**Kick-off: interactive plush puppy**

Our toy customer wants a sitting plush puppy for playing vet, for children from 18 months. It shivers and whimpers until a child covers its chest with a hand. It closes its eyes when given its pacifier, and opens them when the pacifier is taken out. We plan 100,000 a year.

What it has to do:

- Sit upright by itself, at most 340 mm high and 290 mm wide, and weigh no more than 600 g with cells.
- Feel soft wherever it is hugged. Only the face and the pacifier may be hard to the touch.
- Shut its eyes fully under a finger push of 2 N at the mouth. A child who holds the eyes open must not break anything.
- Keep the pacifier in the mouth while the puppy is carried, and let it go at a pull below 12 N. The pacifier stays attached to the puppy.
- Notice the thermometer and syringe of the vet set at its mouth. Each has a magnet in its tip.
- Run at 4.5 V from household cells that a parent can change.

Safety follows EN 71-1:

- Nose, mouth surround and pacifier stand a 90 N pull, and each eye a 90 N push from a thumb.
- Seams, and whatever moves in the mouth, stand 70 N.
- No loose piece fits the small-parts cylinder of 31.7 mm, and any cord stays under 220 mm.
- The cells can be reached only with a tool, and a stalled or shorted circuit must not overheat.

We are a components maker: we mould, press and cut in volume. Hand sewing and stuffing is our scarcest labour, so what reaches the sewing tables should be finished, tested units, with little left to fill by hand. We can't carry a product that consists mostly of bought-in filling.

Works cost should stay below 9 euros, cells excluded. Please spend it on what a child notices.

**Design reasoning**

**What the child does to it**

The brief describes two machines in one soft body. One shuts a pair of eyes when something enters the mouth, and the other shakes and whimpers. Both have to survive a thumb on the eye and a hard pull on the nose, yet nothing hard may be felt in a hug.

I first think of a single rigid skeleton from head to seat. It would give every part a firm mounting, but a hug would find it at the neck. So I use two closed units, one in the head and one in the belly, with only four wires and a connector between them. The belly unit can be closed and tested before it reaches a sewing table. The head unit has to be built into the sewn face, and is tested before the nape is sewn on.

**Shutting the eyes without a second motor**

Weighted doll's eyes are cheapest, but they shut when the head tips back, and this puppy sits upright. A small gearmotor would work, but it adds a drive, its electronics and a stall case, and the 9 euros don't favour that. The child's own push already supplies the work, so I use it.

The pacifier's stem pushes a tongue plunger 8 mm back. The lids' axis lies 51 mm above, so the motion must turn a corner. A bell crank with two 13.5 mm arms does that, and a 40.4 mm link carries it to a 5.5 mm crank on the lid rocker. Full stroke turns the lids 93 degrees. A 6 mm stroke would give only 63, and I estimate that the eye is covered from about 77.

If the crank's finger were trapped solidly in the plunger, a child holding the lids would load the whole linkage. A light spring therefore presses the finger against one wall of its channel: 6 mm of compression at 0.16 N/mm gives 0.96 N. With the lids held and the tongue pushed home it rises to 2.2 N and no further. At the shut end, where the link has its shortest lever of 3.0 mm, the lids still get about 2.8 N mm. Some 5 g of lids at 15 mm need 0.7.

The return spring gives 0.6 N with the eyes open and 1.2 N at the stop (16 mm at 0.077 N/mm). The mouth switch adds up to 0.3 N.

Plunger, crank, link and stem clip are acetal, for sliding and flexing. Frame, lids and eyes are ABS. The plunger's fins run in grooves in the snout and are still 18 mm deep at full stroke, so it can't tip far. Its wings stop it on moulded faces both ways.

Two sprung jaws behind the mouth drop into grooves in the stem. They hold the pacifier at 7.8 mm, where the lids stand at 89 degrees. I estimate 8 to 9 N to pull it out, well above the 1.5 N that pushes back.

**Shiver, voice and heart**

A 130-size can motor turns an eccentric weight of sintered steel: 4 g at 2.7 mm, pulsed to 4,000 rpm, throws 1.9 N. Lifting the weight takes 0.1 N mm of the motor's rated 1 N mm, so no reducer is needed.

If the motor ever runs unpulsed at some 9,400 rpm, the weight throws 10.5 N. It overhangs, so the nearer cradle rib sees 16 N. The clamp presses a rubber pad over each rib, with about 36 N by my estimate. The closed case keeps foam and cloth off the weight.

A push switch under the chest would be a lump in a hug. I take a light-dependent resistor instead, in a boss 24 mm under the white cloth, looking out through a hole in the padding. It answers to a blanket too, and it needs some light in the room. Both stay open: our customer hasn't yet said whether a blanket may calm the puppy, or how dim the room may be. A reed switch in the snout looks for the magnets of the vet tools.

**Power in the seat**

Three AA cells give the 4.5 V. They lie flat at the bottom, where their weight steadies a large head. The contacts are stamped and plated, with coil springs for pressure. The board is screwed on the roof of the battery box.

Motor 0.2 A, speaker 0.25 A and logic 0.03 A make 0.48 A, inside the main resettable fuse of 0.75 A, which is soldered to the cells' plus contact. The motor has its own 0.25 A fuse, because a stall draws only 0.65 A.

The battery door hooks in at one end. At the other a captive M2.5 screw holds it, so it takes a tool. A plush flap on hook and loop tape covers door and power switch.

**A soft body that isn't stuffed by hand**

Loose fibre throughout would be lightest, but it means much hand filling and a product that is mostly bought filling. I mould head and torso padding as four polyurethane foam shells, 5 mm thick for the most part. They shape the skin and cradle the units, and two webs in the shoulders carry the head on to the case. They cost mass, about 118 g. Only limbs and tail are blown full of fibre.

At 100,000 a year, steel moulds for the plastics and steel-rule dies for the plush both pay. The housings have 1.6 mm walls and about 1 degree of draft, and most mouldings need only a two-plate mould. The pacifier's back needs slides for its grooves.

The cloth has to end somewhere at each opening. At the eyes it is glued to the frame. At the mouth it is glued to the lip and skirt of a socket whose tube is swaged behind the frame. At the seat it is glued to an 8 mm flange round the case's window, which holds the case and closes off the foam.

**Putting it together**

Link, rocker, crank and plunger are joined first and carried in as one. The eyes are screwed to the rear half of the head frame and dip under the lids as it closes. Four screws shut the head frame and four the case.

The leads that leave a unit are laid into open notches with their plugs already on. The board's three plugs have six, two and four ways, so none can be swapped. A cable tie in the case, and a turn round a screw post in the head, take a pull on the neck wires. The head is plugged in and sewn on late, followed by the limbs, collar and pacifier. In service a parent changes cells and nothing else.

**Check against the brief**

- Sitting upright: to be tested; the cells lie low and the feet reach forward. Height: met, 300 mm. Width: met, 258 mm over the feet.
- Mass: met on paper. I estimate 470 to 530 g, depending on foam and cloth; weigh the first one.
- Softness: met at the limbs, which hold only fibre. To be tested at chest and back, where the case lies about 18 mm under the cloth at the nearest, but behind only 5 mm of foam and a hollow. Missed under the seat, where only a layer or two of plush covers the case and its door. The flap must become a foam pad, and the case rise by its thickness. How thick it has to be needs a trial; seat seam, padding and wires then have to be worked out anew round the raised case.
- Eyes shut at 2 N: to be tested. Return spring and switch take 1.2 + 0.3 = 1.5 N at the stop, which leaves 0.5 N for friction and the springs' tolerance, neither of them worked out yet. Spring wire of 0.4 mm instead of 0.35 would open the lids more surely, but take about 2.5 N; test that the lids open again.
- Full cover: to be tested. The seated 89 degrees is about 12 beyond where cover begins. With the lids' edge 5 degrees higher it would be only 7, and play in the linkage uses that up; in return, the open eyes look sleepier.
- Lids held open: met, since the spring limits the force.
- Pacifier stays in and releases below 12 N: to be tested, as is the sewn ribbon that keeps it on the puppy.
- Hand on the chest, vet tools and 4.5 V: the light sensor in a dim room and the reed's range are to be tested; the voltage is met.
- Nose, 90 N: the screw's 4.4 mm of full thread sees 90/(π × 2.6 × 4.4) = 2.5 MPa. Eye, 90 N: its boss bears on 18 mm², 5 MPa; how far the cover's floor bends behind it is still to be calculated. Pacifier knob: about 19 MPa in its ears if the weld gave nothing. All three are to be confirmed by test.
- Mouth surround, 90 N: to be tested, and the weak spot. I estimate that the swaged socket starts to yield near 113 N at a stress allowed for lasting load, a margin of only 1.25. The pull lasts seconds, which helps.
- Tongue and seams, 70 N: to be tested. The tongue's wings bear on 12 mm² at the outer stop, 6 MPa, but on only about 3.2 mm² at the inner one, 22 MPa. The glued edges at mouth, eyes and seat rest on usual adhesive strengths.
- Small parts: met by the pacifier, 62 mm wide; for nose, eyes, mouth and the pacifier's knob it hangs on the pulls above. Cord: met by the pacifier's ribbon, cut to 140 mm, and by the collar. In one piece the collar would take over 300 mm, so it is two ribbons cut to 170 mm, stitched to belly and back all along, the front one together with the pacifier's ribbon; that costs sewing.
- Cells behind a tool: met by the door's screw; whether the door holds in a drop is to be tested. Overheating: to be tested. On the board, the main fuse would not cover a short in the cells' own leads, so it sits on their plus contact, ahead of every lead. At 40 °C one of 0.5 A would hold only about 0.4 A, less than the 0.48 A needed; the one of 0.75 A still holds about 0.6 A. By the same derating the motor's fuse holds just the motor's 0.2 A, so it has to be sized anew, and still trip under the stall's 0.65 A. The power switch is rated for only 0.5 A, less than the main fuse lets through: it must become one rated above that fuse's trip current, and be part of the test.
- Finished units for the sewing tables: met by the belly unit, missed by the head, which is closed inside the sewn face. Its nose is screwed on from inside, so the sewn face goes to the assembly line, where the head is closed and tested before it returns for its nape. To mend this, the nose must fasten from the front, on to a closed head unit, and the stem clip, which the nose's screw now holds, needs a fixing of its own; that change is still open. Bought filling: met, about 16 g of fibre.
- Cost: not costed, so the 9 euros aren't shown; parts, moulding and sewing have to be priced before release. The hand-driven eyes, single motor, single board and moulded padding serve it.

The model that follows still lacks the foam pad under the seat, the nose that fastens from the front and the stronger power switch; all three must follow before moulds are ordered.

design.py (build123d, millimetres) builds the pieces and their assembly, and ends with product, the parts list, where each made piece names the folder of its shop programs. Its other words: bodies: what moves as one, the first standing still; joins: how the copies of a body hold; joints: a tree, each at 0 in the pose drawn; after: joints that move first; loose: taken away before the rest moves; stops: copies that meet at the end of a range; loops: pins that close a linkage; followers: pushed along until they touch; springs: their two ends; cables: drawn only; order: each copy with the way it comes from, and how far; show: about six seconds of the product at work; along: threaded on before the wire is fixed; slings: cloth or cord fast to two bodies; bends: pressed aside as the other moves; yearly: how many are made in a year; spec: the ratings, loads, sizes and flows of such a product; turn: leaves its place by turning; drives: what moves each axis. Part 1 of 3:

FILE: design.py
"""Sitting plush puppy: the pacifier pushes its tongue in and shuts its eyes, and a motor makes it shiver."""
import math
from bisect import bisect
from functools import cache
from itertools import accumulate

from build123d import *


# ---- Plush skin. x to the right, y to the back, z up from the floor.
CLOTH = 1  # knitted backing with its pile laid flat
SEAM_ALLOWANCE = 6  # cut with each panel and turned inside; the panels are drawn to their stitch lines
SEAM_Y = -8  # side seams of head and torso
NECK_Z = 153
# Rows of z, half width, front, back, fullness; on the head also how far the muzzle stands out, and its half width
TORSO = [(-1, 63, -45, 38, 2.5), (CLOTH, 68, -49, 41, 2.5), (10, 79, -57, 47, 2.4), (28, 87, -63, 51, 2.3),
         (50, 89, -67, 52, 2.4), (75, 83, -67, 50, 2.5), (100, 75, -64, 46, 2.5), (125, 70, -60, 41, 2.6),
         (142, 65, -55, 35, 2.6), (150, 55, -49, 30, 2.4), (NECK_Z, 46, -44, 26, 2.3), (155, 38, -39, 22, 2.3)]
HEAD = [(150, 41, -39, 23, 2.3, 0, 18), (NECK_Z, 46, -44, 26, 2.3, 5, 21), (157, 51, -50, 30, 2.3, 25, 26), (164, 57, -57, 35, 2.3, 38, 32),
        (174, 65, -66, 42, 2.4, 37, 36), (192, 74, -77, 51, 2.5, 28, 38), (204, 76, -82, 55, 2.6, 19, 32), (213, 77, -84, 57, 2.7, 7, 21),
        (224, 77, -85, 58, 2.8, 0, 16), (240, 76, -84, 58, 2.7, 0, 16), (260, 70, -79, 53, 2.5, 0, 16), (278, 57, -68, 43, 2.3, 0, 16),
        (291, 40, -53, 29, 2.1, 0, 16), (298, 21, -33, 12, 2, 0, 16), (299.8, 8, -18, 0, 2, 0, 16)]
EYE_X, EYE_Z, EYE_SEAT_Y = 35.5, 226, -68.5
OPENING_R, EYE_SEAT_R, EYE_HOLLOW = 14.4, 16.5, 14  # the fur runs up to the eye, at the bottom of a hollow of that width
NOSE_Z, NOSE_SEAT_Y = 193, -105
MOUTH_Z, MOUTH_SEAT_Y = 175, -102
MOUTH_OPENING = (20, 2.6, 9.6)  # a half moon: its width, and its height above and below the corners
# Seams of the white panels, as half width and z
MUZZLE_SEAM = [(14, 150), (24, 160), (33, 172), (37, 187), (33, 201), (22, 213), (11, 218), (0, 219)]
BLAZE_SEAM = [(12, 210), (11, 224), (13, 238), (20, 254), (26, 270), (25.5, 282), (17, 291), (0, 293)]
BELLY_SEAM = [(37, -2), (39, 14), (44, 32), (55, 48), (68, 61), (75, 73)]
FLANK_TOP = [(68, 100), (80, 135)]  # the seam runs on behind the foreleg, and out to the side seam
# Darts, hidden in the pile: x and y of the tip from the panel's middle, and the way out to its edge in degrees; of a symmetric panel, one side's
DARTS = {"face": [(48, 35, 40), (52, -25, -25)], "nape": [(18, 35, 60), (38, 0, 5), (22, -35, -50)], "muzzle": [(17, 8, 35), (19, -16, -30)],
         "belly": [(35, 55, 50)], "back": [(35, 45, 50), (45, -45, -45)], "flank": [(5, -22, -50)],
         "arm": [(18, 8, 35), (16, -16, -50)], "leg": [(22, 20, 50), (10, -16, -55)], "tail": []}
# Limbs: the middle of the root seam, the turn from the front, the roll; rows of reach, rise, tilt of the section, half height, half width, fullness
LIMBS = {
    "arm": ((46, -45, 127), 33, 0, [(0, 0, 12, 22, 24, 2), (12, 2, 4, 25, 26, 2), (29, 0, -8, 27, 26, 2), (51, -4, -12, 28, 27, 2.1),
                                    (67, -8, -12, 24, 23, 2.1), (76, -10, -12, 14, 13, 2), (80, -11, -12, 2, 2, 2)]),
    # Thigh, crease at the ankle, and a foot whose sole slants from the heel out to the upturned toe
    "leg": ((63, -44, 33), 34, 19, [(0, 0, -8, 29, 26, 2.2), (12, -1, -7, 30, 28.5, 2.2), (23, -2, -8, 30, 27.5, 2.2), (31, -2, -9, 29, 25, 2.2),
                                    (37, 1, -10, 33, 27, 2.2), (49, 5, -12, 38, 30, 2.2), (61, 6, -15, 40, 30.5, 2.2), (71, 5.5, -19, 37, 27.5, 2.2),
                                    (78, 4, -21, 29, 20, 2.1), (81.5, 3, -21, 15, 10, 2), (83, 3, -21, 3, 2, 2)]),
    "tail": ((0, 51, 34), 180, 0, [(0, 0, -4, 12, 12, 2), (12, 2, 18, 12, 12, 2), (25, 9, 38, 11, 11, 2), (34, 18, 48, 8, 8, 2),
                                   (38, 23, 50, 2, 2, 2)]),
}
# Ear: rows of x, y, z of the lining's middle, half width, twist, how far it is cupped, thickness
# Its rear edge lies on the head; its front edge is the fuller one, and stands off in an open fold that shows the lining
EAR_PULL, EAR_ROLL = 35, 0.4
EAR = [(42, -33, 288, 6, -1.5, 0, 2), (47, -33, 285, 13, -2.5, 0.5, 6.5), (56.5, -33, 280.5, 19, 0, 1, 10), (69, -33, 271.5, 23, 3.5, 1, 10.5),
       (81.5, -27, 249, 27.5, 5, 3, 13), (90, -18, 206, 35, 8.5, 6, 16.5), (96, -17, 158, 39, 9, 7, 17), (103, -22, 124, 33, 6, 5, 14),
       (107, -27, 108, 19, 3, 2, 9), (108.5, -30, 102, 4, 1, 0, 2)]
RIBBON_W, RIBBON_T = 7, 0.5
TETHER = [(-48.3, 151.7), (-51.8, 148.9), (-55.5, 142), (-58.9, 134), (-61.1, 123), (-64.6, 101), (-66, 96), (-68.2, 90)]  # y, z from the collar to the bar tack
BAR_TACK = (92.5, 2.2, 0.3)  # height above the floor, width and thickness of its stitches
SEAT_OPENING, FLAP = (82, 48, 3), (104, 68, 16)  # length, width, corner of the opening in the seat, and of the plush flap over it
TAPE = (44, 16, 1.6)  # hook and loop tape

# ---- Padding. Head and torso are each two soft foam shells, which give the skin its shape and cradle the units
PADDING = 5
WEB_X, WEB_LOW = 18, 106  # two webs in the shoulders grip the case and carry the head's weight on to it
FACE_SOLID = 9  # the face is solid from so far before the frame's rim
SNOUT_ROOM, CHEEK_Y, CHIN_Y, BRIDGE_Y = 2, -96, -74, -88  # foam can't run out thin: it ends square at the cheeks, the chin and the bridge of the nose
LIGHT_HOLE, SOUND_HOLE, SOUND_PITCH = 14, 8, 14
GATE_ROOM = (1, 3)  # the padding stands off the head frame's rim by so much, over so much of its depth

# ---- Mouldings
WALL, DRAFT, PIN_DRAFT, SHUT_DRAFT = 1.6, 1, 0.6, 5  # the last where steel shuts on steel
COVE = WALL / 2  # in inside corners
PLAY = 0.2  # running clearance
SCREW, SCREW_L, PILOT, CLEAR = 2.6, 10, 2.1, 2.9  # thread-forming screws
BOSS, POST, POST_BORE, POST_FLOOR, CUP = 5.6, 8.8, 5.6, 2, 1.5

# ---- Head unit, about the middle of the lids' axis: x to the right, y up
EYE_Y = -53
LID_R, LID_T, LID_ARC, LID_OPEN = 20, 1.2, 130, 20  # at its outer corner the open lid's edge stands 20 degrees above the line of sight
LID_SLANT, LID_BROW, LID_CORNER = 20, 7, 17  # the edge slants outward and down: it lies so many degrees further back over the pupil and at the inner corner
LID_WIDTH, CRANK_WEB = 31, 10.2  # width of the slanted edge and of what reaches past a quarter turn; length of the crank's web
EYE_R, EYE_RIM, EYE_FOOT, LID_GAP = 18.5, 17.3, 4, 0.5
FRAME_R, FRAME_EDGE, SNOUT_EDGE, COVER_DEPTH, COVER_EDGE = 23.4, 5, 2.2, 19.6, 3
FRAME_DEPTH = EYE_Y - EYE_SEAT_Y - CLOTH
FRAME = [(EYE_X, 0, FRAME_R), (-EYE_X, 0, FRAME_R), (-13, -55, 10), (13, -55, 10)]  # corner circles
FRAME_SCREWS = [(10.5, 13), (-10.5, 13), (24, -31), (-24, -31)]
EYE_RIB = (1.1, 6)
EYES = [(EYE_X, 0), (-EYE_X, 0)]
MOUTH, NOSE = MOUTH_Z - EYE_Z, NOSE_Z - EYE_Z
LIP_T = 1.2
SNOUT_DEPTH, NOSE_DEPTH = EYE_Y - MOUTH_SEAT_Y - CLOTH - LIP_T, EYE_Y - NOSE_SEAT_Y - CLOTH
SNOUT = [(6, -34, 9), (-6, -34, 9), (-6, -54, 9), (6, -54, 9)]
NOSE_SHAPE = [(0, 8), (7, 7.3), (11.5, 3), (9, -2.5), (4.5, -6.2), (0, -7)]  # right half
NOSE_H, NOSE_POST = 8, (8, 5.6)
MOUTH_BORE, MOUTH_TUBE, MOUTH_LIP = (17.2, 2.5, 7.3), (19.2, 3.5, 8.3), (28, 5.5, 11)  # half moons; the lip lies under the fur, and is cut off straight above
# The lip runs on as a skirt inside cheeks and chin, and the muzzle's cloth is bonded to both. Rows of z from the snout's end, width, and height below the corners
SKIRT = [(0.8, 31.5, 12.2), (0, 35, 13), (-1.2, 37.5, 13.6), (-3.6, 38.5, 14.2)]
SKIRT_ROOM = [(0, 31, 11.5), (-0.6, 33.4, 12.2), (-1.4, 35, 12.6), (-3.6, 36, 13.1)]
MOUTH_NOTCH = (4.5, 1, 9.4)  # x and width of the two notches under the tongue, and how far down they reach
MOUTH_FLARE, LEAD_IN = 0.7, 0.5  # the tube's end is swaged out behind the frame
TONGUE, TONGUE_L, TONGUE_ROUND, TONGUE_PROUD = (14.6, 2, 6.9), 11, 1.2, 1  # a half moon, whose tip stands so far before the frame's snout
PLUNGER, TONGUE_TAIL, TONGUE_WING = (14.4, 9.6), 5, 17  # the oval shank behind it
FIN_X, FIN_END = 12.4, 41  # the tongue's two fins stay 18 deep in the snout's grooves at full stroke
GUIDE_X, GUIDE_T, GUIDE_START = 10.9, 1.1, 15  # ribs above and below each fin; the tip strays 0.5 at most, and has 1.3 of lead-in
STROKE, SEATED = 8, 7.8  # to the stop, and to where the clip holds the pacifier
CRANK_ARM, CRANK_T, CRANK_HUB, CRANK_SHAFT, FINGER_D, FINGER_W = 13.5, 3, 26.8, (6, 1.7), 5, 6
CRANK_Y = MOUTH + CRANK_ARM
CRANK_SWING = math.degrees(math.asin(STROKE / 2 / CRANK_ARM))  # to each side of plumb
LID_CRANK, PIN_D, LINK_T, LINK_EYE = 5.5, 3, 2.4, 6.4
LINK_W, LINK_KNEE = 3.6, (5, 1.6)  # the link bends round the rocker's bar: so far from its upper eye, and so far aside
PIN_HEAD = (4.4, 0.8)  # staked on both pins, to keep the link on
TRUNNION, BAR, HUB, HUB_START = 3, 4, 6, 18.9
JOURNAL_T, JOURNAL_W = 2.6, 6
ROCKER_JOURNALS = [(-1.4, 0), (8.6, 0)]  # beside the crank
JAW_GAP, JAW_W, JAW_T, JAW_L, CLIP_T, CLIP_TOP = 15.2, 1.6, 3, 13.5, 1.5, 4  # holds 8 to 9 N against 1.5 N from spring and switch
CLIP_PEG, CLIP_PEGS = 2, [(5.8, -1), (-5.8, -1)]  # clock the clip: its jaws stray 0.2 and clear the tongue by 0.3
RETURN_SPRING = dict(wire=0.35, outer=5.9, active_coils=10, free_length=26)  # 0.6 N open, 1.2 N shut
SPRING_POST = (5, 1.1, 9.4)  # cross of two ribs; its root grips the return spring's first coil
LID_SPRING = dict(wire=0.4, outer=6, active_coils=8, free_length=21)
LID_SPRING_FITTED, CHANNEL, SPRING_PEG = 15, 6.6, (3.6, 4.5)
SWITCH_AT = (-15.6, MOUTH + 7, -10.5)  # foot of the mouth switch
SWITCH_PUSH, PADDLE = 2.2, (2, 7.3)  # how far its blade is pressed at the stop; the paddle's thickness and drop
CORD_D = 3  # the four wires through the neck
CORD_NOTCH = (44, -27, 1.2, 2.4)  # x, y, width and depth of the notch for a pair of wires, in the rim of frame and cover

# ---- Pacifier, about the root of its stem as it hangs: x to the right, y up, z forward
PACIFIER_Y, PACIFIER_Z = -78.6, 44.5
LOBE_R, LOBE_X, LOBE_Y, LOBE_H = 11, 20, 9, 7.5
LOBE_NECK, LOBE_NECK_H, WAIST, WAIST_H = 9.6, 6.6, 10, 6.2
KNOB_R, KNOB_Y, KNOB_FLAT, KNOB_SKIRT, KNOB_H = 13.5, 5.5, 10.5, 5, 6.5
LOOP_R, LOOP_Y, LOOP_BAR = 10, 12.5, 3.2
STEM, STEM_L, STEM_GROOVE, STEM_LEAD = (17, 7.2, 2.4), 12, 0.75, (1.15, 1.15)  # the tongue's half moon, upside down as it hangs
STEM_HOLLOW = (11.2, 5.8)
GROOVE_RAMP = 50  # degrees from the stem's axis
KNOB_EARS, KNOB_PIN = (38, 8, 2.4), (16, 2)  # span, width and thickness of the ears that the front traps; x and size of its pins
DIRECTOR = (0.6, 0.3)  # ridge that starts the ultrasonic weld; it is drawn before it melts and the seam shuts

# ---- Body unit
CASE_Y, CASE_DEPTH, CASE_EDGE = -7, 29, 3
CASE = [(16, 113, 12), (-16, 113, 12), (-25, 40, 20), (-41, 5, 4), (41, 5, 4), (25, 40, 20)]  # corner circles
CASE_TOP = CASE[0][1] + CASE[0][2]
CASE_SCREWS = [(33, 46), (-33, 46), (16, 114.5), (-16, 114.5)]
WINDOW = (82, 48)
FLANGE_W, FLANGE_T = 8, 1  # the flange round the window takes the edge of the seat's cloth; its thickness at the tip
FLANGE = (WINDOW[0] + 2 * FLANGE_W, WINDOW[1] + 2 * FLANGE_W)
HEART_X, HEART_Z, HEART_DEPTH = -11.5, 94, 32  # the light sensor's boss, beside the tether and 24 under the chest's cloth
HEART_WINDOW = 4
SPEAKER_Z, GRILLE_D, GRILLE_PITCH = 58, 3, 4.6
MOTOR_X, MOTOR_Z, MOTOR_DEPTH, CRADLE_X = 10, 99, 13, 7.4
CLAMP_SCREWS, CLAMP_W, CLAMP_RIB = 15, 20, (1.2, 3)
MOTOR_PAD, MOTOR_PAD_SQUEEZED = (5, 12, 3), 2.4  # rubber of 40 Shore over each rib: 36 N each; the weight lifts with 16 at full speed
WEIGHT_R, WEIGHT_HUB, WEIGHT_L, WEIGHT_BORE = 7.5, 2.8, 6, 2.03  # 4 g at 2.7 off the axis: 1.9 N at 4,000 rpm
BOX_Z, BOX, BOX_RIM = 4.8, (85.2, 54.4), 1.7
CELL_D, CELL_L, CELL_PITCH, CELL_Z = 14.3, 50.3, 15.2, 7.6  # AA cell, IEC LR6: 14.5 x 50.5 at most
BAY_X, BAY, BAY_H = -3, (56, 46), 15.1
POWER_X, DOOR_NOTCH = 35, (15, 25)  # the power switch, and room for a finger beside it
NUT_X, NUT_TRAP, NUT_KEEPER = -36, (5.2, 2.6), 4.9  # across flats and depth of the trap; height of the rib over it
DOOR_WASHER = (5, 0.5)  # keeps the screw in the door
HOOK_X, HOOK_Y, HOOK_W, HOOK_TOE = 29.5, 19, 6, 1.8
CONTACT_T, CONTACT_W, CONTACT_LOW, TAG_W, TAG_L = 0.4, 11, 2.5, 3, 3
CONTACT_DOME = (2.6, 0.6)  # meets a cell's plus pole, or centres the spring
KEEPER, KEEPER_SLOT, KEEPER_LOW = (1.6, 1.2), 0.6, 3  # depth and lap of the grooved ribs that hold both edges of each contact
CELL_SPRING = dict(wire=0.45, outer=5.5, active_coils=3.5, free_length=9)  # 4.4 N
BOARD, BOARD_X, BOARD_Z, BOARD_HOLES = (45, 30, 1.2), BAY_X, 23.3, (38, 20)
BOARD_CORNER, BOARD_HOLE, PLUG_HOLE = 2, 2.4, 0.75
PLUGS = {"case": (-3.6, -11, 6), "cell": (11.2, -11, 2), "head": (-7.3, 11, 4)}  # x, y and ways: no two on the board are alike
PAIRS = {"heart": ("case", 0), "speaker": ("case", 2), "motor": ("case", 4), "cells": ("cell", 0), "mouth": ("head", 0), "tool": ("head", 2)}  # plug and first way of each pair of wires
PLUG, PLUG_PITCH = (1.9, 4.5, 8), 2  # JST PH, mated: length over a pitch for each way, width, height
NECK_PLUG, NECK_PITCH = (12.6, 6, 24), 2.5  # JST SM, four ways, mated
REED, REED_AT = (3, 3, 14), (11.4, MOUTH + 6.5, 25)  # for the magnets in thermometer and syringe, which are packed with the puppy and not drawn
WIRE_D = 1.1  # 26 AWG
SENSOR, SENSOR_LEADS = (5.1, 4.3, 2.1), 3  # light-dependent resistor of 5 mm
FUSE = (10.4, 3.1, 5.1, 4)  # main fuse: its disc's width and thickness, pitch and length of its leads

# ---- Bought units, in the sizes that they are usually sold in
MOTOR_D, MOTOR_FLATS, MOTOR_L, MOTOR_CAP, MOTOR_TABS = 20.1, 15.1, 25, 5, 3  # can motor of size 130
MOTOR_SHAFT, MOTOR_SHAFT_L, MOTOR_BOSS, MOTOR_BOSS_H = 2, 9, 6.1, 1.6
SPEAKER_D, SPEAKER_H, SPEAKER_RIM, SPEAKER_RIM_H, SPEAKER_TRAY, SPEAKER_FLOOR, SPEAKER_CUP = 36, 5.5, 2.4, 0.7, 3, 29, 16
SLIDE, SLIDE_LEVER, SLIDE_TRAVEL, SLIDE_PINS = (8.5, 3.7, 3.5), (2, 1.5, 4), 2, (-2.5, 0, 2.5)
LEAF_BASE, LEAF_PINS = (5, 6, 5), 2.2  # leaf switch: makes after 1 mm at the tip, may be pressed 2.7, 0.3 N
LEAF_ROOT, LEAF, LEAF_LIFT = (2.1, 4.7), (11, 0.3, 3), 14
TIE_W, TIE_T, TIE_HEAD = 2.5, 1, (5, 4.7, 3.6)  # cable tie

# ---- Where the units lie
HEAD_UNIT = Pos(0, EYE_Y, EYE_Z) * Rot(90, 0, 0)
CASE_FOOT = CASE[4][1] - CASE[4][2]
SEAT_TOP = 2 * CLOTH  # flap and seat lie under the case
CASE_LIFT = SEAT_TOP - CASE_FOOT
BODY_UNIT = Pos(0, CASE_Y, CASE_LIFT) * Rot(90, 0, 0)
BOX_PLACE = Pos(0, CASE_Y, CASE_LIFT + BOX_Z)
PACIFIER = Pos(0, PACIFIER_Y, PACIFIER_Z) * Rot(90, 0, 0)
NECK_PLACE = Pos(0, CASE_Y, NECK_Z)


# ---- Sculpted shapes

X, Y, Z = Vector(1, 0, 0), Vector(0, 1, 0), Vector(0, 0, 1)
LOW, HIGH = (Align.CENTER, Align.CENTER, Align.MIN), (Align.CENTER, Align.CENTER, Align.MAX)


def resample(rows, count, metric=(0, 1, 2)):
    """Rows at even steps along smooth curves through the given ones."""
    steps = [math.dist([a[i] for i in metric], [b[i] for i in metric]) for a, b in zip(rows, rows[1:])]
    rates = [[(v - u) / h for u, v in zip(a, b)] for a, b, h in zip(rows, rows[1:], steps)]
    slopes = [[(p * k + q * h) / (h + k) if p and q else 0 for p, q in zip(a, b)] for a, b, h, k in zip(rates, rates[1:], steps, steps[1:])]
    slopes = [[2 * r - s for r, s in zip(rates[0], slopes[0])], *slopes, [2 * r - s for r, s in zip(rates[-1], slopes[-1])]]
    run, out = [0, *accumulate(steps)], []
    for i in range(count):
        s = run[-1] * i / (count - 1)
        k = min(bisect(run, s) - 1, len(steps) - 1)
        t, h = (s - run[k]) / steps[k], steps[k]
        out.append([(1 + 2 * t) * (1 - t) ** 2 * a + t * (1 - t) ** 2 * h * p + t * t * (3 - 2 * t) * b + t * t * (t - 1) * h * q
                    for a, b, p, q in zip(rows[k], rows[k + 1], slopes[k], slopes[k + 1])])
    return out


def arch(fullness):
    """Half a unit superellipse, from (1, 0) over (0, 1) to (-1, 0)."""
    turns = [(math.cos(k * math.pi / 300), math.sin(k * math.pi / 300)) for k in range(301)]
    return [(c / (r := (abs(c) ** fullness + abs(s) ** fullness) ** (1 / fullness)), s / r) for c, s in turns]


def spaced(points, count):
    """count + 1 points at even steps along a fine polyline."""
    run = [0, *accumulate(math.dist(a, b) for a, b in zip(points, points[1:]))]
    spots = [(min(bisect(run, s := run[-1] * k / count) - 1, len(points) - 2), s) for k in range(count + 1)]
    return [Vector(points[i]) + (Vector(points[i + 1]) - Vector(points[i])) * ((s - run[i]) / (run[i + 1] - run[i])) for i, s in spots]


def ease(t):
    t = min(max(t, 0), 1)
    return t * t * (3 - 2 * t)


def mound(u):
    """The muzzle's profile across: a full dome with a soft foot."""
    return math.sqrt(max(1 - (u / 1.08) ** 2, 0)) * ease((1.08 - abs(u)) / 0.3)


def limb_place(name, hand):
    """Where a limb lies on the left (1) or the right (-1)."""
    (x, y, z), turn, roll, _ = LIMBS[name]
    return Pos(hand * x, y, z) * Rot(0, 0, hand * turn - 90) * Rot(90 - hand * roll, 0, 0)


def root_seat(name):
    """The flat that a limb is sewn on: its plane, half width, half height, fullness and blend."""
    _, _, tilt, high, wide, fullness = LIMBS[name][3][0]
    return Plane(limb_place(name, 1) * Rot(0, 0, tilt) * Plane.ZY.location), wide + 1.5, high + 1.5, fullness, 9


def face_seat(x, y, z, wide, high, blend):
    """A flat where the face is drawn on to the head frame."""
    return Plane((x, y, z), (1, 0, 0), (0, -1, 0)), wide, high, 2, blend


def seated(line, seats, only_in=False):
    """A level line of the skin, drawn in or out where it crosses a seat on either side."""
    for plane, wide, high, fullness, blend in seats:
        origin, axes, out = tuple(plane.origin), [tuple(a) for a in (plane.x_dir, plane.y_dir, plane.z_dir)], []
        nx, ny, _ = axes[2]
        for x, y, z in line:
            u, v, w = (sum((p - o) * a for p, o, a in zip((abs(x), y, z), origin, axis)) for axis in axes)
            beyond = ((abs(u / wide) ** fullness + abs(v / high) ** fullness) ** (1 / fullness) - 1) * min(wide, high)
            draw = (min(w, 0) if only_in else w) * ease(1 - beyond / blend) * ease(abs(y - SEAM_Y) / 8) / (nx * nx + ny * ny)
            out.append((x - draw * nx * math.copysign(1, x), y - draw * ny, z))
        line = out
    return line


@cache
def trunk_net(name, side):
    """Points on the front (-1) or back (1) half of head or torso, in level rows."""
    rows, levels, steps, seats = {
        ("head", -1): (HEAD, 60, 64, [face_seat(EYE_X, EYE_SEAT_Y, EYE_Z, EYE_SEAT_R, EYE_SEAT_R, EYE_HOLLOW)]),
        ("head", 1): (HEAD, 60, 20, []),
        ("torso", -1): (TORSO, 42, 56, [root_seat("arm"), root_seat("leg")]),
        ("torso", 1): (TORSO, 42, 40, [root_seat("tail")]),
    }[name, side]
    net = []
    for z, half, front, back, fullness, *muzzle in resample(rows, levels, (0, 1, 2, 5) if name == "head" else (0, 1, 2)):
        line = [(half * u, SEAM_Y + ((front if side < 0 else back) - SEAM_Y) * v, z) for u, v in arch(fullness)]
        line = seated(line, seats)
        if muzzle and side < 0:
            line = [(x, y - max(muzzle[0], 0) * mound(x / muzzle[1]), z) for x, y, z in line]
            line = seated(line, [face_seat(0, MOUTH_SEAT_Y, MOUTH_Z + (MOUTH_LIP[1] - MOUTH_LIP[2]) / 2, 13, 8.8, 9), face_seat(0, NOSE_SEAT_Y, NOSE_Z, 11, 7, 6)])
        net.append(spaced(line, steps))
    return net


@cache
def plain_net(name, side):
    """The same half without the face's hollows and muzzle, and with the limbs' seats smoothed: the padding's inside follows it."""
    seats = [(*root_seat(limb)[:4], 20) for limb in LIMBS if name == "torso" and (limb == "tail") == (side > 0)]
    return [spaced(seated([(half * u, SEAM_Y + ((front if side < 0 else back) - SEAM_Y) * v, z) for u, v in arch(fullness)], seats, True), 20)
            for z, half, front, back, fullness, *_ in resample(HEAD if name == "head" else TORSO, 18)]


def inset(net, depth, up):
    """The net moved inward by depth. up: the way from its seam plane to its crown."""
    out = []
    for i, row in enumerate(net):
        before, after = net[max(i - 1, 0)], net[min(i + 1, len(net) - 1)]
        across = [up, *(b - a for a, b in zip(row, row[2:])), -up]
        out.append([way.cross(b - a).normalized() for way, a, b in zip(across, before, after)])
    sign = math.copysign(depth, out[len(net) // 2][len(net[0]) // 2].dot(up))
    return [[p - n * sign for p, n in zip(row, normals)] for row, normals in zip(net, out)]


def curves(net, up, depth=0, past=0):
    """A spline along each row, depth under the surface, its ends reaching past the seam by past."""
    rows = inset(net, depth, up) if depth else [list(row) for row in net]
    for end in (0, -1):
        square = (net[end][-1] - net[end][0]).cross(up).normalized()
        rows[end] = [p + square * (rows[end][0] - p).dot(square) for p in rows[end]]
    out = []
    for row in rows:
        reach = min(past, 1.3 * (row[1] - row[0]).length)
        step = (row[1] - row[0]).length + reach
        points = [row[0] - up * reach, *row[1:-1], row[-1] - up * reach]
        out.append(Edge.make_spline(points, [up * step, -up * step], parameters=list(range(len(row))), scale=False))
    return out


def lofted(net, up, depth=0, past=0, cups=None):
    """The solid between a net and its seam, which is flat or cupped."""
    wires = []
    for k, curve in enumerate(curves(net, up, depth, past)):
        a, b = curve @ 0, curve @ 1
        seam = Edge.make_spline([b, (a + b) / 2 + up * cups[k], a], parameters=[0, 1, 2]) if cups else Edge.make_line(b, a)
        wires.append(Wire([curve, seam]))
    return Solid.make_loft(wires)


def room(net, other, up):
    """What two sewn halves enclose."""
    return Solid.make_loft([Wire(pair) for pair in zip(curves(net, up, CLOTH), curves(other, -up, CLOTH))])


@cache
def limb_net(name):
    """Points on one half of a limb: x along it, y up, z across."""
    rows = LIMBS[name][3]
    lean = math.radians(rows[0][2])
    rows = [(-2 * math.cos(lean), -2 * math.sin(lean), *rows[0][2:]), *rows]
    return [spaced([(reach - high * u * math.sin(math.radians(tilt)), rise + high * u * math.cos(math.radians(tilt)), wide * v) for u, v in arch(fullness)], 14)
            for reach, rise, tilt, high, wide, fullness in resample(rows, 40 if name == "leg" else 22, (0, 1, 3))]


@cache
def ear_rows():
    """The ear's rows in its own frame: x along it, y to the back, z away from the head."""
    c, s = math.cos(math.radians(EAR_PULL)), math.sin(math.radians(EAR_PULL))
    return resample([(x * s - z * c, y, x * c + z * s, *rest) for x, y, z, *rest in EAR], 34, (0, 2, 3))


def ear_net():
    return [spaced([(x, y + half * u, z - twist * u - cup * u * u + thick * v * (1 - EAR_ROLL * u)) for u, v in arch(2.3)], 18)
            for x, y, z, half, twist, cup, thick in ear_rows()]


def ear_strip(rows, near, far):
    """The solid between two copies of the ear's cupped seam face, moved along the pull by near(point, slant) and far(point, slant)."""
    wires = []
    for k, (x, y, z, half, twist, cup, _) in enumerate(rows):
        before, after = rows[max(k - 1, 0)], rows[min(k + 1, len(rows) - 1)]
        slant = math.hypot(1, (after[2] - before[2]) / (after[0] - before[0]), twist / half)
        line = [Vector(x, y + half * u, z - twist * u - cup * u * u) for u in (-1, 0, 1)]
        a, b = ([p + Z * move(p, slant) for p in line] for move in (near, far))
        wires.append(Wire([Edge.make_spline(a, parameters=[0, 1, 2]), Edge.make_line(a[2], b[2]),
                           Edge.make_spline(b[::-1], parameters=[0, 1, 2]), Edge.make_line(b[0], a[0])]))
    return Solid.make_loft(wires)


# ---- Plush panels

def levels(name, low=0, high=0):
    """The slab in which head or torso ends, less so much below and above."""
    bottom, top = (NECK_Z, 400) if name == "head" else (CLOTH, NECK_Z)
    return Solid.make_box(400, 400, top - high - bottom - low, Plane((-200, -200, bottom + low)))


@cache
def trunk_shell(name, side):
    with BuildPart() as shell:
        add(lofted(trunk_net(name, side), Y * side))
        add(lofted(trunk_net(name, side), Y * side, CLOTH, 1), mode=Mode.SUBTRACT)
        add(levels(name), mode=Mode.INTERSECT)
    return shell.part


def both_sides(seam):
    return [*seam, *[(-x, z) for x, z in seam[-2::-1]]]


def widened(points, more):
    """The corners of an anticlockwise outline, moved outward."""
    ways = [(Vector(b) - Vector(a)).normalized().cross(Z) for a, b in zip(points, points[1:] + points[:1])]
    return [Vector(p) + (a + b) * (more / (1 + a.dot(b))) for p, a, b in zip(points, ways[-1:] + ways, ways)]


@cache
def pattern(panel, more=0):
    """A panel's outline as seen from the front, larger by more all round."""
    with BuildSketch(Plane.XZ) as outline:
        if panel == "flank":
            points = widened([(110, BELLY_SEAM[0][1]), (110, FLANK_TOP[-1][1]), *FLANK_TOP[::-1], *BELLY_SEAM[::-1]], more)
            with BuildLine():
                Polyline(points[-1], *points[:5])
                Spline(points[4:])
            make_face()
        elif panel in ("muzzle", "blaze"):
            points = widened(both_sides(MUZZLE_SEAM if panel == "muzzle" else BLAZE_SEAM), more)
            with BuildLine():
                Spline(points)
                Line(points[-1], points[0])
            make_face()
        elif panel == "eye holes":
            with Locations((EYE_X, EYE_Z), (-EYE_X, EYE_Z)):
                Circle(OPENING_R + more)
        elif panel == "mouth holes":
            with Locations((0, MOUTH_Z)):
                add(Face(moon(MOUTH_OPENING, 0, more)))
            with Locations((0, NOSE_Z)):
                SlotOverall(NOSE_POST[0] + 0.6 + 2 * more, NOSE_POST[1] + 0.6 + 2 * more)
    return Compound([Solid.extrude(face.moved(Pos(0, 150, 0)), Y * -300) for face in outline.sketch.faces()])


def make_face_panel():
    with BuildPart() as panel:
        add(trunk_shell("head", -1))
        for cut in ("muzzle", "blaze", "eye holes"):
            add(pattern(cut), mode=Mode.SUBTRACT)
    return panel.part


def make_blaze_panel():
    with BuildPart() as panel:
        add(trunk_shell("head", -1))
        add(pattern("blaze"), mode=Mode.INTERSECT)
        add(pattern("muzzle"), mode=Mode.SUBTRACT)
    return panel.part


def make_muzzle_panel():
    with BuildPart() as panel:
        add(trunk_shell("head", -1))
        add(pattern("muzzle"), mode=Mode.INTERSECT)
        add(pattern("mouth holes"), mode=Mode.SUBTRACT)
    return panel.part


def make_nape_panel():
    return trunk_shell("head", 1)


def make_belly_panel():
    with BuildPart() as panel:
        add(trunk_shell("torso", -1))
        add([pattern("flank"), pattern("flank").mirror(Plane.YZ)], mode=Mode.SUBTRACT)
    return panel.part


@cache
def make_left_flank():
    """Left and right are the puppy's own: its left side lies at +x."""
    with BuildPart() as panel:
        add(trunk_shell("torso", -1))
        add(pattern("flank"), mode=Mode.INTERSECT)
    return panel.part


def make_right_flank():
    return mirror(make_left_flank(), Plane.YZ)


def make_back_panel():
    return trunk_shell("torso", 1)


def seat_outline():
    """Points round the inside of the torso's lower edge, where the seat is sewn in."""
    halves, level = [], CLOTH + PLAY
    for side in (-1, 1):
        columns = [[tuple(p) for p in column[:8]] for column in zip(*inset(trunk_net("torso", side), CLOTH, Y * side))]
        spots = [next((a, b) for a, b in zip(column, column[1:]) if b[2] >= level) for column in columns]
        halves.append([tuple(a[i] + (b[i] - a[i]) * (level - a[2]) / (b[2] - a[2]) for i in (0, 1)) for a, b in spots])
    return halves[1] + halves[0][-2:0:-1]


def make_seat_panel():
    with BuildPart() as panel:
        with BuildSketch():
            with BuildLine():
                Spline(seat_outline(), periodic=True)
            make_face()
            with Locations((0, CASE_Y)):
                RectangleRounded(*SEAT_OPENING, mode=Mode.SUBTRACT)
        extrude(amount=CLOTH)
    return panel.part


def make_seat_flap():
    """Sewn to the seat along its rear edge. It hides the battery door and the switch, so that nothing hard lies outside the skin."""
    with BuildPart() as flap:
        with BuildSketch():
            RectangleRounded(*FLAP)
        extrude(amount=CLOTH)
    return flap.part


def beyond_root(name):
    """All that lies on the limb's side of its root seam."""
    return Solid.make_box(200, 200, 200, Plane(Rot(0, 0, LIMBS[name][3][0][2]) * Pos(0, -100, -100)))


@cache
def limb_panel(name, hand):
    """One of the two panels of a limb; both limbs of a pair take the same two."""
    if hand < 0:
        return mirror(limb_panel(name, 1), Plane.XY)
    with BuildPart() as panel:
        add(lofted(limb_net(name), Z))
        add(lofted(limb_net(name), Z, CLOTH, 1), mode=Mode.SUBTRACT)
        add(beyond_root(name), mode=Mode.INTERSECT)
    return panel.part


def make_foreleg_right_panel():
    return limb_panel("arm", 1)


def make_foreleg_left_panel():
    return limb_panel("arm", -1)


def make_hind_leg_right_panel():
    return limb_panel("leg", 1)


def make_hind_leg_left_panel():
    return limb_panel("leg", -1)


def make_tail_left_panel():
    return limb_panel("tail", 1)


def make_tail_right_panel():
    return limb_panel("tail", -1)


@cache
def make_left_ear():
    cups = [row[5] for row in ear_rows()]
    with BuildPart() as ear:
        add(lofted(ear_net(), Z, cups=cups))
        add(lofted(ear_net(), Z, CLOTH, 2, cups), mode=Mode.SUBTRACT)
    return ear.part


def make_right_ear():
    return mirror(make_left_ear(), Plane.XZ)


@cache
def make_left_ear_lining():
    with BuildPart() as lining:
        add(ear_strip(ear_rows(), lambda p, slant: 0, lambda p, slant: -CLOTH * slant))
    return lining.part


def make_right_ear_lining():
    return mirror(make_left_ear_lining(), Plane.XZ)


def make_tape():
    with BuildPart() as tape:
        Box(*TAPE, align=LOW)
    return tape.part


def make_limb_filling(name):
    with BuildPart() as filling:
        add(room(limb_net(name), [[Vector(p.X, p.Y, -p.Z) for p in row] for row in limb_net(name)], Z))
        add(beyond_root(name), mode=Mode.INTERSECT)
    return filling.part


def neck_room():
    """The room that the connector in the neck takes."""
    long, wide, high = NECK_PLUG
    return Solid.make_box(long, wide + 2, high, Plane((-long / 2, -wide / 2, -high / 2)))


@cache
def padding_outside(name, side):
    with BuildPart() as body:
        add(lofted(trunk_net(name, side), Y * side, CLOTH, 1))
        split(bisect_by=Plane((0, SEAM_Y, 0), X, Y * side))
        add(levels(name, CLOTH * (name == "torso")), mode=Mode.INTERSECT)
        if (name, side) == ("head", -1):
            add(snout_way(), mode=Mode.SUBTRACT)
    return body.part


def head_pocket():
    """The room that the head unit takes, open at the eyes and to the back."""
    more, deep = GATE_ROOM
    behind = SEAM_Y - EYE_Y + 1
    with BuildPart() as pocket:
        add(tub(FRAME, FRAME_DEPTH, FRAME_EDGE))
        with Locations((0, 0, -behind)):
            add(tub([(x, y, r + more + (behind + deep) * math.tan(math.radians(DRAFT))) for x, y, r in FRAME], behind + deep, 0))
        with Locations(*EYES):
            add(peg(2 * FRAME_R + more, 0, NOSE_DEPTH))
    return HEAD_UNIT * pocket.part


def snout_way():
    """The way for the frame's snout. Round it the padding ends square, and the cloth spans the rest."""
    (x, top, r), (_, bottom, _) = SNOUT[0], SNOUT[-1]
    wide, front = 2 * (x + r + SNOUT_ROOM), NOSE_DEPTH + NOSE_H
    with BuildPart() as way:
        with Locations((0, (top + bottom) / 2)):
            add(rib(wide, top - bottom + 2 * (r + SNOUT_ROOM), front, FRAME_DEPTH - FRAME_EDGE / 2, r + SNOUT_ROOM))
            add(rib(2 * EYE_X, 2 * EYE_X, front, EYE_Y - CHEEK_Y))
        for y, depth in ((bottom - wide / 2, EYE_Y - CHIN_Y), (top + wide / 4, EYE_Y - BRIDGE_Y)):
            with Locations((0, y)):
                add(rib(wide + 2 * CLOTH, wide, front, depth))
        add(tub(FRAME, FRAME_DEPTH, FRAME_EDGE), mode=Mode.SUBTRACT)
    return HEAD_UNIT * way.part


@cache
def padding_room(name, side):
    """All that is hollow in one half of the padding."""
    with BuildPart() as hollow:
        add(lofted(plain_net(name, side), Y * side, CLOTH + PADDING, 2))
        add(levels(name, PADDING + CLOTH * (name == "torso"), PADDING), mode=Mode.INTERSECT)
        if name == "torso":
            with Locations(*[BODY_UNIT * Pos(x, NECK_Z) for x in (WEB_X, -WEB_X)]):
                add(rib(PADDING, 2 * (NECK_Z - WEB_LOW), -side * NECK_Z / 2, side * PADDING), mode=Mode.SUBTRACT)
            add(BODY_UNIT * case_pocket(-side))
        elif side < 0:
            split(bisect_by=Plane((0, EYE_Y - FACE_SOLID, 0), X, Y))
            add(head_pocket())
        add(NECK_PLACE * neck_room())
    return hollow.part


def case_pocket(side):
    """The room that the front (1) or rear (-1) half of the case takes; in front, with the ways for light and sound."""
    lap = CASE_Y - SEAM_Y + 1
    with BuildPart() as pocket:
        add([tub(CASE, side * CASE_DEPTH, CASE_EDGE), tub(CASE, -side * lap, 0)])
        with Locations((0, CASE_FOOT)):  # the floor is cut square round the case's flange
            add(rib(FLANGE[0] + 2 * PLAY, 3 * PADDING, -side * (lap + 1), side * (FLANGE[1] / 2 + PLAY)))
        if side > 0:
            with Locations((HEART_X, HEART_Z)):
                add(peg(LIGHT_HOLE, CASE_DEPTH - 1, NECK_Z / 2))
            with Locations((0, SPEAKER_Z)), GridLocations(SOUND_PITCH, SOUND_PITCH, 2, 2):
                add(peg(SOUND_HOLE, CASE_DEPTH - 1, NECK_Z / 2))
    return pocket.part


def padding(name, side):
    with BuildPart() as shell:
        add(padding_outside(name, side))
        add(padding_room(name, side), mode=Mode.SUBTRACT)
    return shell.part


def make_face_padding():
    return padding("head", -1)


def make_nape_padding():
    return padding("head", 1)


def make_belly_padding():
    return padding("torso", -1)


def make_back_padding():
    return padding("torso", 1)


def collar(side):
    """The front (-1) or back (1) ribbon of the collar, stitched down all along from side seam to side seam."""
    net = trunk_net("torso", side)
    wires = []
    for skin, under in [list(pair) for pair in zip(zip(*net), zip(*inset(net, CLOTH, Y * side)))][::2]:
        k = next(k for k, p in enumerate(skin) if p.Z > NECK_Z - 2.5)
        t = (NECK_Z - 2.5 - skin[k - 1].Z) / (skin[k].Z - skin[k - 1].Z)
        at, out = skin[k - 1] * (1 - t) + skin[k] * t, ((skin[k - 1] - under[k - 1]) * (1 - t) + (skin[k] - under[k]) * t).normalized()
        along = (skin[k] - skin[k - 1]).cross(out).cross(out).normalized() * (RIBBON_W / 2)
        at += out * 0.05
        wires.append(Wire.make_polygon([at - along, at + along, at + along + out * RIBBON_T, at - along + out * RIBBON_T]))
    with BuildPart() as ribbon:
        add(Solid.make_loft(wires))
    return ribbon.part


def make_front_collar():
    return collar(-1)


def make_back_collar():
    return collar(1)


def make_tether():
    """Ribbon from the collar down the chest, through the pacifier's loop and back up to the bar tack."""
    front, back = PACIFIER_Y - WALL - DIRECTOR[1] - LOOP_BAR - 0.5, PACIFIER_Y + 1.2
    low = PACIFIER_Z + LOOP_Y + math.sqrt((LOOP_R - LOOP_BAR) ** 2 - (RIBBON_W / 2) ** 2) - RIBBON_T / 2
    layer = RIBBON_T + 0.15
    with BuildPart() as tether:
        with BuildSketch(Plane.YZ):
            with BuildLine():
                FilletPolyline(*TETHER, (back, low + 10), (back, low), (front, low), (front, low + 10),
                               *[(y - layer, z) for y, z in TETHER[:-3:-1]], radius=1.2)
                offset(amount=RIBBON_T / 2)
            make_face()
        extrude(amount=RIBBON_W / 2, both=True)
        (y1, z1), (y0, z0) = TETHER[-2:]
        z, wide, thick = BAR_TACK
        with Locations(Plane((0, y0 + (y1 - y0) * (z - z0) / (z1 - z0), z), X, (0, z0 - z1, y1 - y0))):  # bar tack through both layers
            Box(RIBBON_W - 0.6, wide, layer + RIBBON_T / 2 + thick, align=LOW)
    return tether.part


# ---- Features of the mouldings

def belt(circles, inside=0):
    """The outline round circles (x, y, r) that are listed anticlockwise."""
    spots = [(Vector(x, y), r - inside) for x, y, r in circles]
    ways = [((b - a) / (b - a).length).rotate(Axis.Z, -math.degrees(math.acos((r - s) / (b - a).length)))
            for (a, r), (b, s) in zip(spots, spots[1:] + spots[:1])]
    edges = []
    for (a, r), (b, s), before, way in zip(spots, spots[1:] + spots[:1], ways[-1:] + ways, ways):
        edges += [Edge.make_three_point_arc(a + before * r, a + (before + way).normalized() * r, a + way * r), Edge.make_line(a + way * r, b + way * s)]
    return Face(Wire(edges))


def tub(circles, depth, edge, inside=0):
    """A drafted body from z = 0 to depth with a rounded far edge; with inside, the room in it."""
    with BuildPart() as body:
        extrude(belt(circles, inside), abs(depth) - inside, taper=DRAFT)
        if edge > inside:
            fillet(body.edges().group_by(Axis.Z)[-1], edge - inside)
    return body.part if depth > 0 else body.part.mirror(Plane.XY)


def grown(root, tip, draft=PIN_DRAFT):
    return abs(tip - root) * math.tan(math.radians(draft))


def peg(d, root, tip):
    """A drafted round along z, d across at its tip."""
    return Solid.make_cone(d / 2 + grown(root, tip), d / 2, abs(tip - root), Plane((0, 0, root), z_dir=Z * (tip - root)))


def rib(long, wide, root, tip, corner=0, draft=PIN_DRAFT):
    """A drafted block along z, long by wide at its tip."""
    more = grown(root, tip, draft)
    with BuildPart() as block:
        with BuildSketch(Plane((0, 0, root), X, Z * (tip - root))):
            RectangleRounded(long + 2 * more, wide + 2 * more, corner + more) if corner else Rectangle(long + 2 * more, wide + 2 * more)
        extrude(amount=abs(tip - root), taper=draft)
    return block.part


def oval(size, root, tip, more=0):
    """An elliptical column along z, of that size at its tip and larger by more on each side at its root."""
    return Solid.make_loft([Wire([Edge.make_ellipse(size[0] / 2 + m, size[1] / 2 + m, Plane.XY.offset(z))]) for z, m in ((root, more), (tip, 0))], True)


def moon(size, z, more=0):
    """The outline of a half moon at z, larger by more all round: two half ellipses that meet at its corners."""
    wide, above, below = size
    return Wire([Edge.make_ellipse(wide / 2 + more, high + more, Plane.XY.offset(z), start, start + 180) for high, start in ((above, 0), (below, 180))])


def half_moon(size, *levels):
    """A column along z through outlines (z, more)."""
    return Solid.make_loft([moon(size, z, more) for z, more in levels], True)


def coved(upright, floor):
    """An upright whose root lies in a floor at that height, with a cove round its foot."""
    foot = upright.faces().sort_by(Axis.Z)[0]
    with BuildPart() as body:
        add(upright)
        with BuildSketch(Plane.XY.offset(floor)):
            Rectangle(foot.bounding_box().size.X + 2 * WALL, foot.bounding_box().size.Y + 2 * WALL)
        extrude(amount=foot.center().Z - floor)
        fillet(body.edges(Select.NEW).filter_by_position(Axis.Z, floor - 0.01, floor + 0.01), COVE)
    return body.part


def screw_post(floor, seat):
    """A post on a rear half: its cup takes the boss that ends at seat."""
    with BuildPart() as post:
        add(coved(peg(POST, floor - 0.5, seat + CUP), floor))
        with Locations((0, 0, seat)):
            Cone(BOSS / 2 + 0.1, BOSS / 2 + 0.35, CUP, align=LOW, mode=Mode.SUBTRACT)
    return post.part


def screw_way(outside, seat):
    """The hole in a post, for the screw and its driver."""
    return peg(POST_BORE, outside, seat - POST_FLOOR).fuse(Solid.make_cylinder(CLEAR / 2, POST_FLOOR + 2, Plane.XY.offset(seat - POST_FLOOR - 1)))


def pilot(d, mouth, end):
    """A cored hole for a thread-forming screw, with a lead-in."""
    way = Plane((0, 0, mouth), z_dir=Z * (end - mouth))
    return peg(d + 0.06 - 2 * grown(mouth, end), mouth, end).fuse(Solid.make_cone(d / 2 + 0.4, d / 2 - 0.1, 0.5, way))


def across(d, long):
    """A round along x."""
    return Solid.make_cylinder(d / 2, long, Plane((-long / 2, 0, 0), z_dir=X))

def pin_end(d, head, staked):
    """The end of a pin, from z = 0 up: the head that a hot tip makes, or the plain tail of the same volume that is moulded."""
    cap = Solid.make_cone(head[0] / 2, head[0] / 2 - 0.5, head[1])
    long = cap.volume / (math.pi * d * d / 4)
    return cap if staked else peg(d - 2 * grown(0, long), 0, long)


# ---- Head unit

JOURNALS = [(side * (CRANK_HUB + JOURNAL_T + 2 * PLAY) / 2, CRANK_Y) for side in (1, -1)]
FINGER = STROKE / 2  # z of the bell crank's finger with the eyes open
SPRING_SEAT = FINGER - FINGER_D / 2 - 0.05 - 1.5
SPRING_FITTED = SPRING_SEAT + COVER_DEPTH - WALL
LID_SPRING_START = FINGER + FINGER_D / 2
LID_SPRING_END = LID_SPRING_START + LID_SPRING_FITTED
PRONG_END = SWITCH_AT[2] + LEAF_ROOT[1] + LEAF[0] * math.sin(math.radians(LEAF_LIFT)) + LEAF[1] / 2 + STROKE - SWITCH_PUSH
TONGUE_ROOT = SNOUT_DEPTH + TONGUE_PROUD - TONGUE_L
LINK_X = CRANK_T / 2 + PLAY + LINK_T / 2


def linkage(push):
    """For a push of the tongue: the link's lower and upper pin (y, z), and the turn of the lids."""
    rest = Vector(CRANK_Y - STROKE / 2, -CRANK_ARM * math.cos(math.radians(CRANK_SWING)))
    top = Vector(-LID_CRANK * math.sin(math.radians(LID_OPEN)), -LID_CRANK * math.cos(math.radians(LID_OPEN)))
    low = Vector(rest.X + push, -math.sqrt(CRANK_ARM ** 2 - (push - STROKE / 2) ** 2))
    spread = math.acos((LID_CRANK ** 2 + low.length ** 2 - (top - rest).length ** 2) / (2 * LID_CRANK * low.length))
    turn = math.atan2(low.X, -low.Y) + spread
    return low, Vector(LID_CRANK * math.sin(turn), -LID_CRANK * math.cos(turn)), math.degrees(turn) + LID_OPEN


LINK_LOW, LINK_TOP, _ = linkage(0)
LINK_L, LID_TRAVEL = (LINK_TOP - LINK_LOW).length, linkage(STROKE)[2]


def tongue_guides():
    """Four ribs along the snout's side walls, with a groove between each two for a fin of the tongue."""
    front, reach = SNOUT_DEPTH - WALL, 3
    with BuildPart() as guides:
        with GridLocations(2 * GUIDE_X + reach, WALL + PLAY + GUIDE_T + 2 * grown(front, GUIDE_START), 2, 2):
            add(rib(reach - 2 * grown(front, GUIDE_START), GUIDE_T, front + 0.5, GUIDE_START))
        chamfer(guides.edges().group_by(Axis.Z)[0].filter_by(Axis.X).filter_by(lambda e: abs(e.center().Y) < WALL), LEAD_IN)
        with Locations((0, -MOUTH)):
            add(tub(SNOUT, SNOUT_DEPTH, SNOUT_EDGE, WALL / 2), mode=Mode.INTERSECT)
    return guides.solids()


def mouth_hole():
    """For the socket's tube, countersunk behind for its flare."""
    back, play = SNOUT_DEPTH - WALL, 0.05
    return half_moon(MOUTH_TUBE, (back - PLAY, MOUTH_FLARE + PLAY + play), (back + MOUTH_FLARE, play), (SNOUT_DEPTH + 1, play))


def cord_notch(side):
    """In the rim of the frame (1), for the tool sensor's pair, or of the cover (-1), for the mouth switch's."""
    x, y, wide, deep = CORD_NOTCH
    return Pos(side * x, y) * rib(8, wide, 0, side * deep)


def eye_socket():
    """The opening in the frame's front: it hugs the lid, and its rim lies under the fur."""
    with BuildPart() as socket:
        Sphere(LID_R + LID_GAP)
        split(bisect_by=Plane.XY.offset(FRAME_DEPTH - 2 * WALL))
        with Locations((0, 0, FRAME_DEPTH - WALL)):
            Cylinder(OPENING_R + LID_GAP, 2 * WALL, align=LOW)
    return socket.part


def make_head_frame():
    floor = FRAME_DEPTH - WALL
    with BuildPart() as frame:
        add(tub(FRAME, FRAME_DEPTH, FRAME_EDGE))
        add(tub(SNOUT, SNOUT_DEPTH, SNOUT_EDGE))
        fillet(frame.edges(Select.NEW).filter_by_position(Axis.Z, floor - FRAME_EDGE, FRAME_DEPTH + PLAY), COVE)
        add([tub(FRAME, FRAME_DEPTH, FRAME_EDGE, WALL), tub(SNOUT, SNOUT_DEPTH, SNOUT_EDGE, WALL)], mode=Mode.SUBTRACT)
        with BuildSketch(Plane.XY.offset(SNOUT_DEPTH)):  # collar that clocks the nose
            with Locations((0, NOSE)):
                SlotOverall(NOSE_POST[0] + 0.4 + 2 * WALL, NOSE_POST[1] + 0.4 + 2 * WALL)
                SlotOverall(NOSE_POST[0] + 0.4, NOSE_POST[1] + 0.4, mode=Mode.SUBTRACT)
        extrude(amount=NOSE_DEPTH - SNOUT_DEPTH)
        with Locations(*FRAME_SCREWS):
            add(peg(BOSS, floor + 0.5, 0))
            add(pilot(PILOT, 0, floor - 1), mode=Mode.SUBTRACT)
        with Locations(*JOURNALS):
            add(rib(JOURNAL_T, JOURNAL_W, floor + 0.5, 0))
        with Locations(*ROCKER_JOURNALS):
            add(rib(JOURNAL_T, JOURNAL_W + BAR - TRUNNION, floor + 0.5, 0))
        with Locations((0, MOUTH)):
            add(tongue_guides())
            add(mouth_hole(), mode=Mode.SUBTRACT)
        with Locations(*[(x, NOSE + y, SNOUT_DEPTH - WALL) for x, y in CLIP_PEGS]):
            Cylinder(CLIP_PEG / 2, CLIP_T, align=HIGH)
            with Locations((0, 0, -CLIP_T)):
                Cone(CLIP_PEG / 2 - LEAD_IN, CLIP_PEG / 2, 1, align=HIGH)
        with Locations((0, NOSE, SNOUT_DEPTH)):
            Cylinder(CLEAR / 2, WALL, align=HIGH, mode=Mode.SUBTRACT)
        with Locations(*EYES):
            add(eye_socket(), mode=Mode.SUBTRACT)
        add([*journal_bores(), cord_notch(1)], mode=Mode.SUBTRACT)
    return frame.part


def journal_bores():
    """Half of each lies in the frame and half in the cover."""
    ends = [Pos(side * (EYE_X + FRAME_R - WALL / 2), 0) * across(TRUNNION + PLAY, 2 * WALL) for side in (1, -1)]
    return [*ends, across(BAR + PLAY, 2 * (ROCKER_JOURNALS[1][0] + JOURNAL_T)), Pos(0, CRANK_Y) * across(TRUNNION + PLAY, CRANK_HUB + 2 * JOURNAL_T + 2)]


def make_head_cover():
    floor, (sx, sy, sz) = WALL - COVER_DEPTH, SWITCH_AT
    bore = (PLUNGER[0] + 2 * PLAY, PLUNGER[1] + 2 * PLAY)
    with BuildPart() as way:
        add(oval(bore, 0, floor, grown(floor, 0) + 0.1))
        fillet(way.edges().group_by(Axis.Z)[0], COVE)
    with BuildPart() as sleeve:  # guides the plunger's tail and stops its wings
        add(coved(oval((bore[0] + 3.4, bore[1] + 3.4), floor - 0.5, 0, grown(floor, 0) + 0.1), floor))
        add(way.part, mode=Mode.SUBTRACT)
        add(oval(bore, 0, -2 * LEAD_IN - 0.5, grown(floor, 0) + LEAD_IN), mode=Mode.SUBTRACT)
        with Locations((0, bore[1] / 2 + 1)):
            add(rib(9.2, 8, 0, floor), mode=Mode.SUBTRACT)
    with BuildPart() as post:  # for the return spring
        wide, thick, high = SPRING_POST
        add([rib(*size, floor - 0.5, floor + high, thick / 2 - 0.05) for size in ((wide, thick), (thick, wide))])
        with Locations((0, 0, floor - 0.5)):
            Cone(high, wide / 2 - 1, high + 0.5, align=LOW, mode=Mode.INTERSECT)
    with BuildPart() as pocket:  # the mouth switch stands on two ledges, its terminals between them
        long, _, wide = LEAF_BASE
        add(rib(wide + 2.8, long + 2.8, floor - 0.5, sz + 3))
        add(rib(wide + 0.3, long + 0.3, sz + 3, sz), mode=Mode.SUBTRACT)
        add(rib(CORD_D + 0.2, long - 0.8, sz, floor), mode=Mode.SUBTRACT)
        with Locations((-wide / 2, 0)):  # slot that its leads are laid into
            add(rib(wide, CORD_D + 0.4, sz + 3, floor), mode=Mode.SUBTRACT)
    with BuildPart() as ribs:  # carry a push on the eyes from their posts to the walls
        add(rib(2 * (EYE_X + FRAME_R), EYE_RIB[0], floor - 0.5, floor + EYE_RIB[1]))
        with Locations(*[(x, y - FRAME_R) for x, y in EYES]):
            add(rib(EYE_RIB[0], 2 * FRAME_R, floor - 0.5, floor + EYE_RIB[1]))
        add(tub(FRAME, -COVER_DEPTH, COVER_EDGE, WALL / 2), mode=Mode.INTERSECT)
    with BuildPart() as cover:
        add(tub(FRAME, -COVER_DEPTH, COVER_EDGE))
        add(tub(FRAME, -COVER_DEPTH, COVER_EDGE, WALL), mode=Mode.SUBTRACT)
        add(ribs.part)
        for places, seat in ((FRAME_SCREWS, 0), (EYES, EYE_FOOT)):
            with Locations(*places):
                add(screw_post(floor, seat))
                add(screw_way(-COVER_DEPTH, seat), mode=Mode.SUBTRACT)
        with Locations(*JOURNALS):
            add(rib(JOURNAL_T, JOURNAL_W, floor - 0.5, 0))
        with Locations(*ROCKER_JOURNALS):
            add(rib(JOURNAL_T, JOURNAL_W + BAR - TRUNNION, floor - 0.5, 0))
        with Locations((0, MOUTH)):
            add([sleeve.part, post.part])
        with Locations((sx, sy)):
            add(pocket.part)
        add([*journal_bores(), cord_notch(-1)], mode=Mode.SUBTRACT)
    return cover.part


def eyelid():
    """The left lid, whose outer corner lies at +x."""
    middle = rib(LID_WIDTH - 2 * grown(LID_R / 2, LID_R, SHUT_DRAFT), 3 * LID_R, HUB, -LID_R - 1, draft=SHUT_DRAFT)
    with BuildPart() as sides:  # beside the hubs it ends after a quarter turn
        Box(3 * LID_R, LID_R, 3 * LID_R, align=(Align.CENTER, Align.MAX, Align.CENTER))
        add(middle, mode=Mode.SUBTRACT)
    with BuildPart() as slant:  # what is cut back from the leading edge
        with BuildSketch(Plane.YZ):
            Polygon((0, 0), Vector(2 * LID_R, 0).rotate(Axis.Z, -LID_CORNER), (2 * LID_R, LID_R), align=None)
        extrude(amount=2 * LID_R, both=True)
        split(bisect_by=Plane(Rot(-LID_BROW, 0, 0) * Rot(0, -LID_SLANT, 0)))
        add(middle, mode=Mode.INTERSECT)
    with BuildPart() as lid:
        with BuildSketch():
            Circle(LID_R)
            Circle(LID_R - LID_T, mode=Mode.SUBTRACT)
            with Locations((0, HUB / 4)):
                Rectangle(2 * LID_R + 2, LID_R, align=(Align.CENTER, Align.MIN), mode=Mode.INTERSECT)
        revolve(axis=Axis((0, 0, 0), -X), revolution_arc=LID_ARC)
        add([slant.part, sides.part], mode=Mode.SUBTRACT)
    return lid.part


def between_hubs(more=0):
    """The room between the two hubs of a lid."""
    return rib(2 * (HUB_START + more - grown(0, LID_R, SHUT_DRAFT)), 2 * LID_R, HUB, -LID_R, draft=SHUT_DRAFT)


def make_lid_rocker(staked=True):
    """Both lids on one cross link. Their leading edges lie at +y, the crank at -y."""
    hub_end = FRAME_R - WALL - PLAY - 0.1
    with BuildPart() as hubs:
        add(across(HUB, 2 * hub_end))
        add(between_hubs(), mode=Mode.SUBTRACT)
    with BuildPart() as rocker:
        with Locations(EYES[0]):
            add([eyelid(), *hubs.solids()])
        mirror(about=Plane.YZ)
        with Locations(*[(side * (EYE_X + FRAME_R - 1.5), 0) for side in (1, -1)]):
            add(across(TRUNNION, 2.6))
        add(across(BAR, 2 * (EYE_X - hub_end) + 1))
        with BuildSketch(Plane.YZ.offset(LINK_X + LINK_T / 2 + PLAY)):  # crank web
            SlotCenterPoint(((BAR + 1) / 4 - CRANK_WEB / 2, 0), (0, 0), BAR + 1)
        extrude(amount=2.4)
        with Locations((LINK_X, -LID_CRANK)):
            add(across(PIN_D, LINK_T + 2 * PLAY))
        with Locations(Plane((LINK_X - LINK_T / 2 - PLAY, -LID_CRANK, 0), Y, -X)):
            add(pin_end(PIN_D, PIN_HEAD, staked))
        chamfer(rocker.edges().group_by(Axis.X)[0] + rocker.edges().group_by(Axis.X)[-1], 0.3)
    return rocker.part


def make_eye():
    with BuildPart() as eye:
        Sphere(EYE_R, rotation=(90, 0, 0))
        Sphere(EYE_R - WALL, rotation=(90, 0, 0), mode=Mode.SUBTRACT)
        with Locations((0, 0, math.sqrt(EYE_R ** 2 - EYE_RIM ** 2) - 1)):
            Cylinder(EYE_RIM, EYE_R, align=LOW, mode=Mode.INTERSECT)
        add(peg(BOSS, EYE_R - 1, EYE_FOOT))
        add(pilot(PILOT, EYE_FOOT, EYE_R - WALL + 0.2), mode=Mode.SUBTRACT)
    return eye.part


def nose_dome(inside):
    outline = [*NOSE_SHAPE, *[(-x, y) for x, y in NOSE_SHAPE[-2:0:-1]]]
    rows = [(0, 1), (0.25, 0.98), (0.5, 0.9), (0.72, 0.74), (0.88, 0.52), (0.97, 0.27), (1, 0.06)]
    wires = [Wire([Edge.make_spline([(x * f * (1 - inside / 11), 1 + (y - 1) * f * (1 - inside / 7.3), h * (NOSE_H - inside)) for x, y in outline],
                                    periodic=True, parameters=list(range(len(outline) + 1)))]) for h, f in rows]
    return Solid.make_loft(wires)
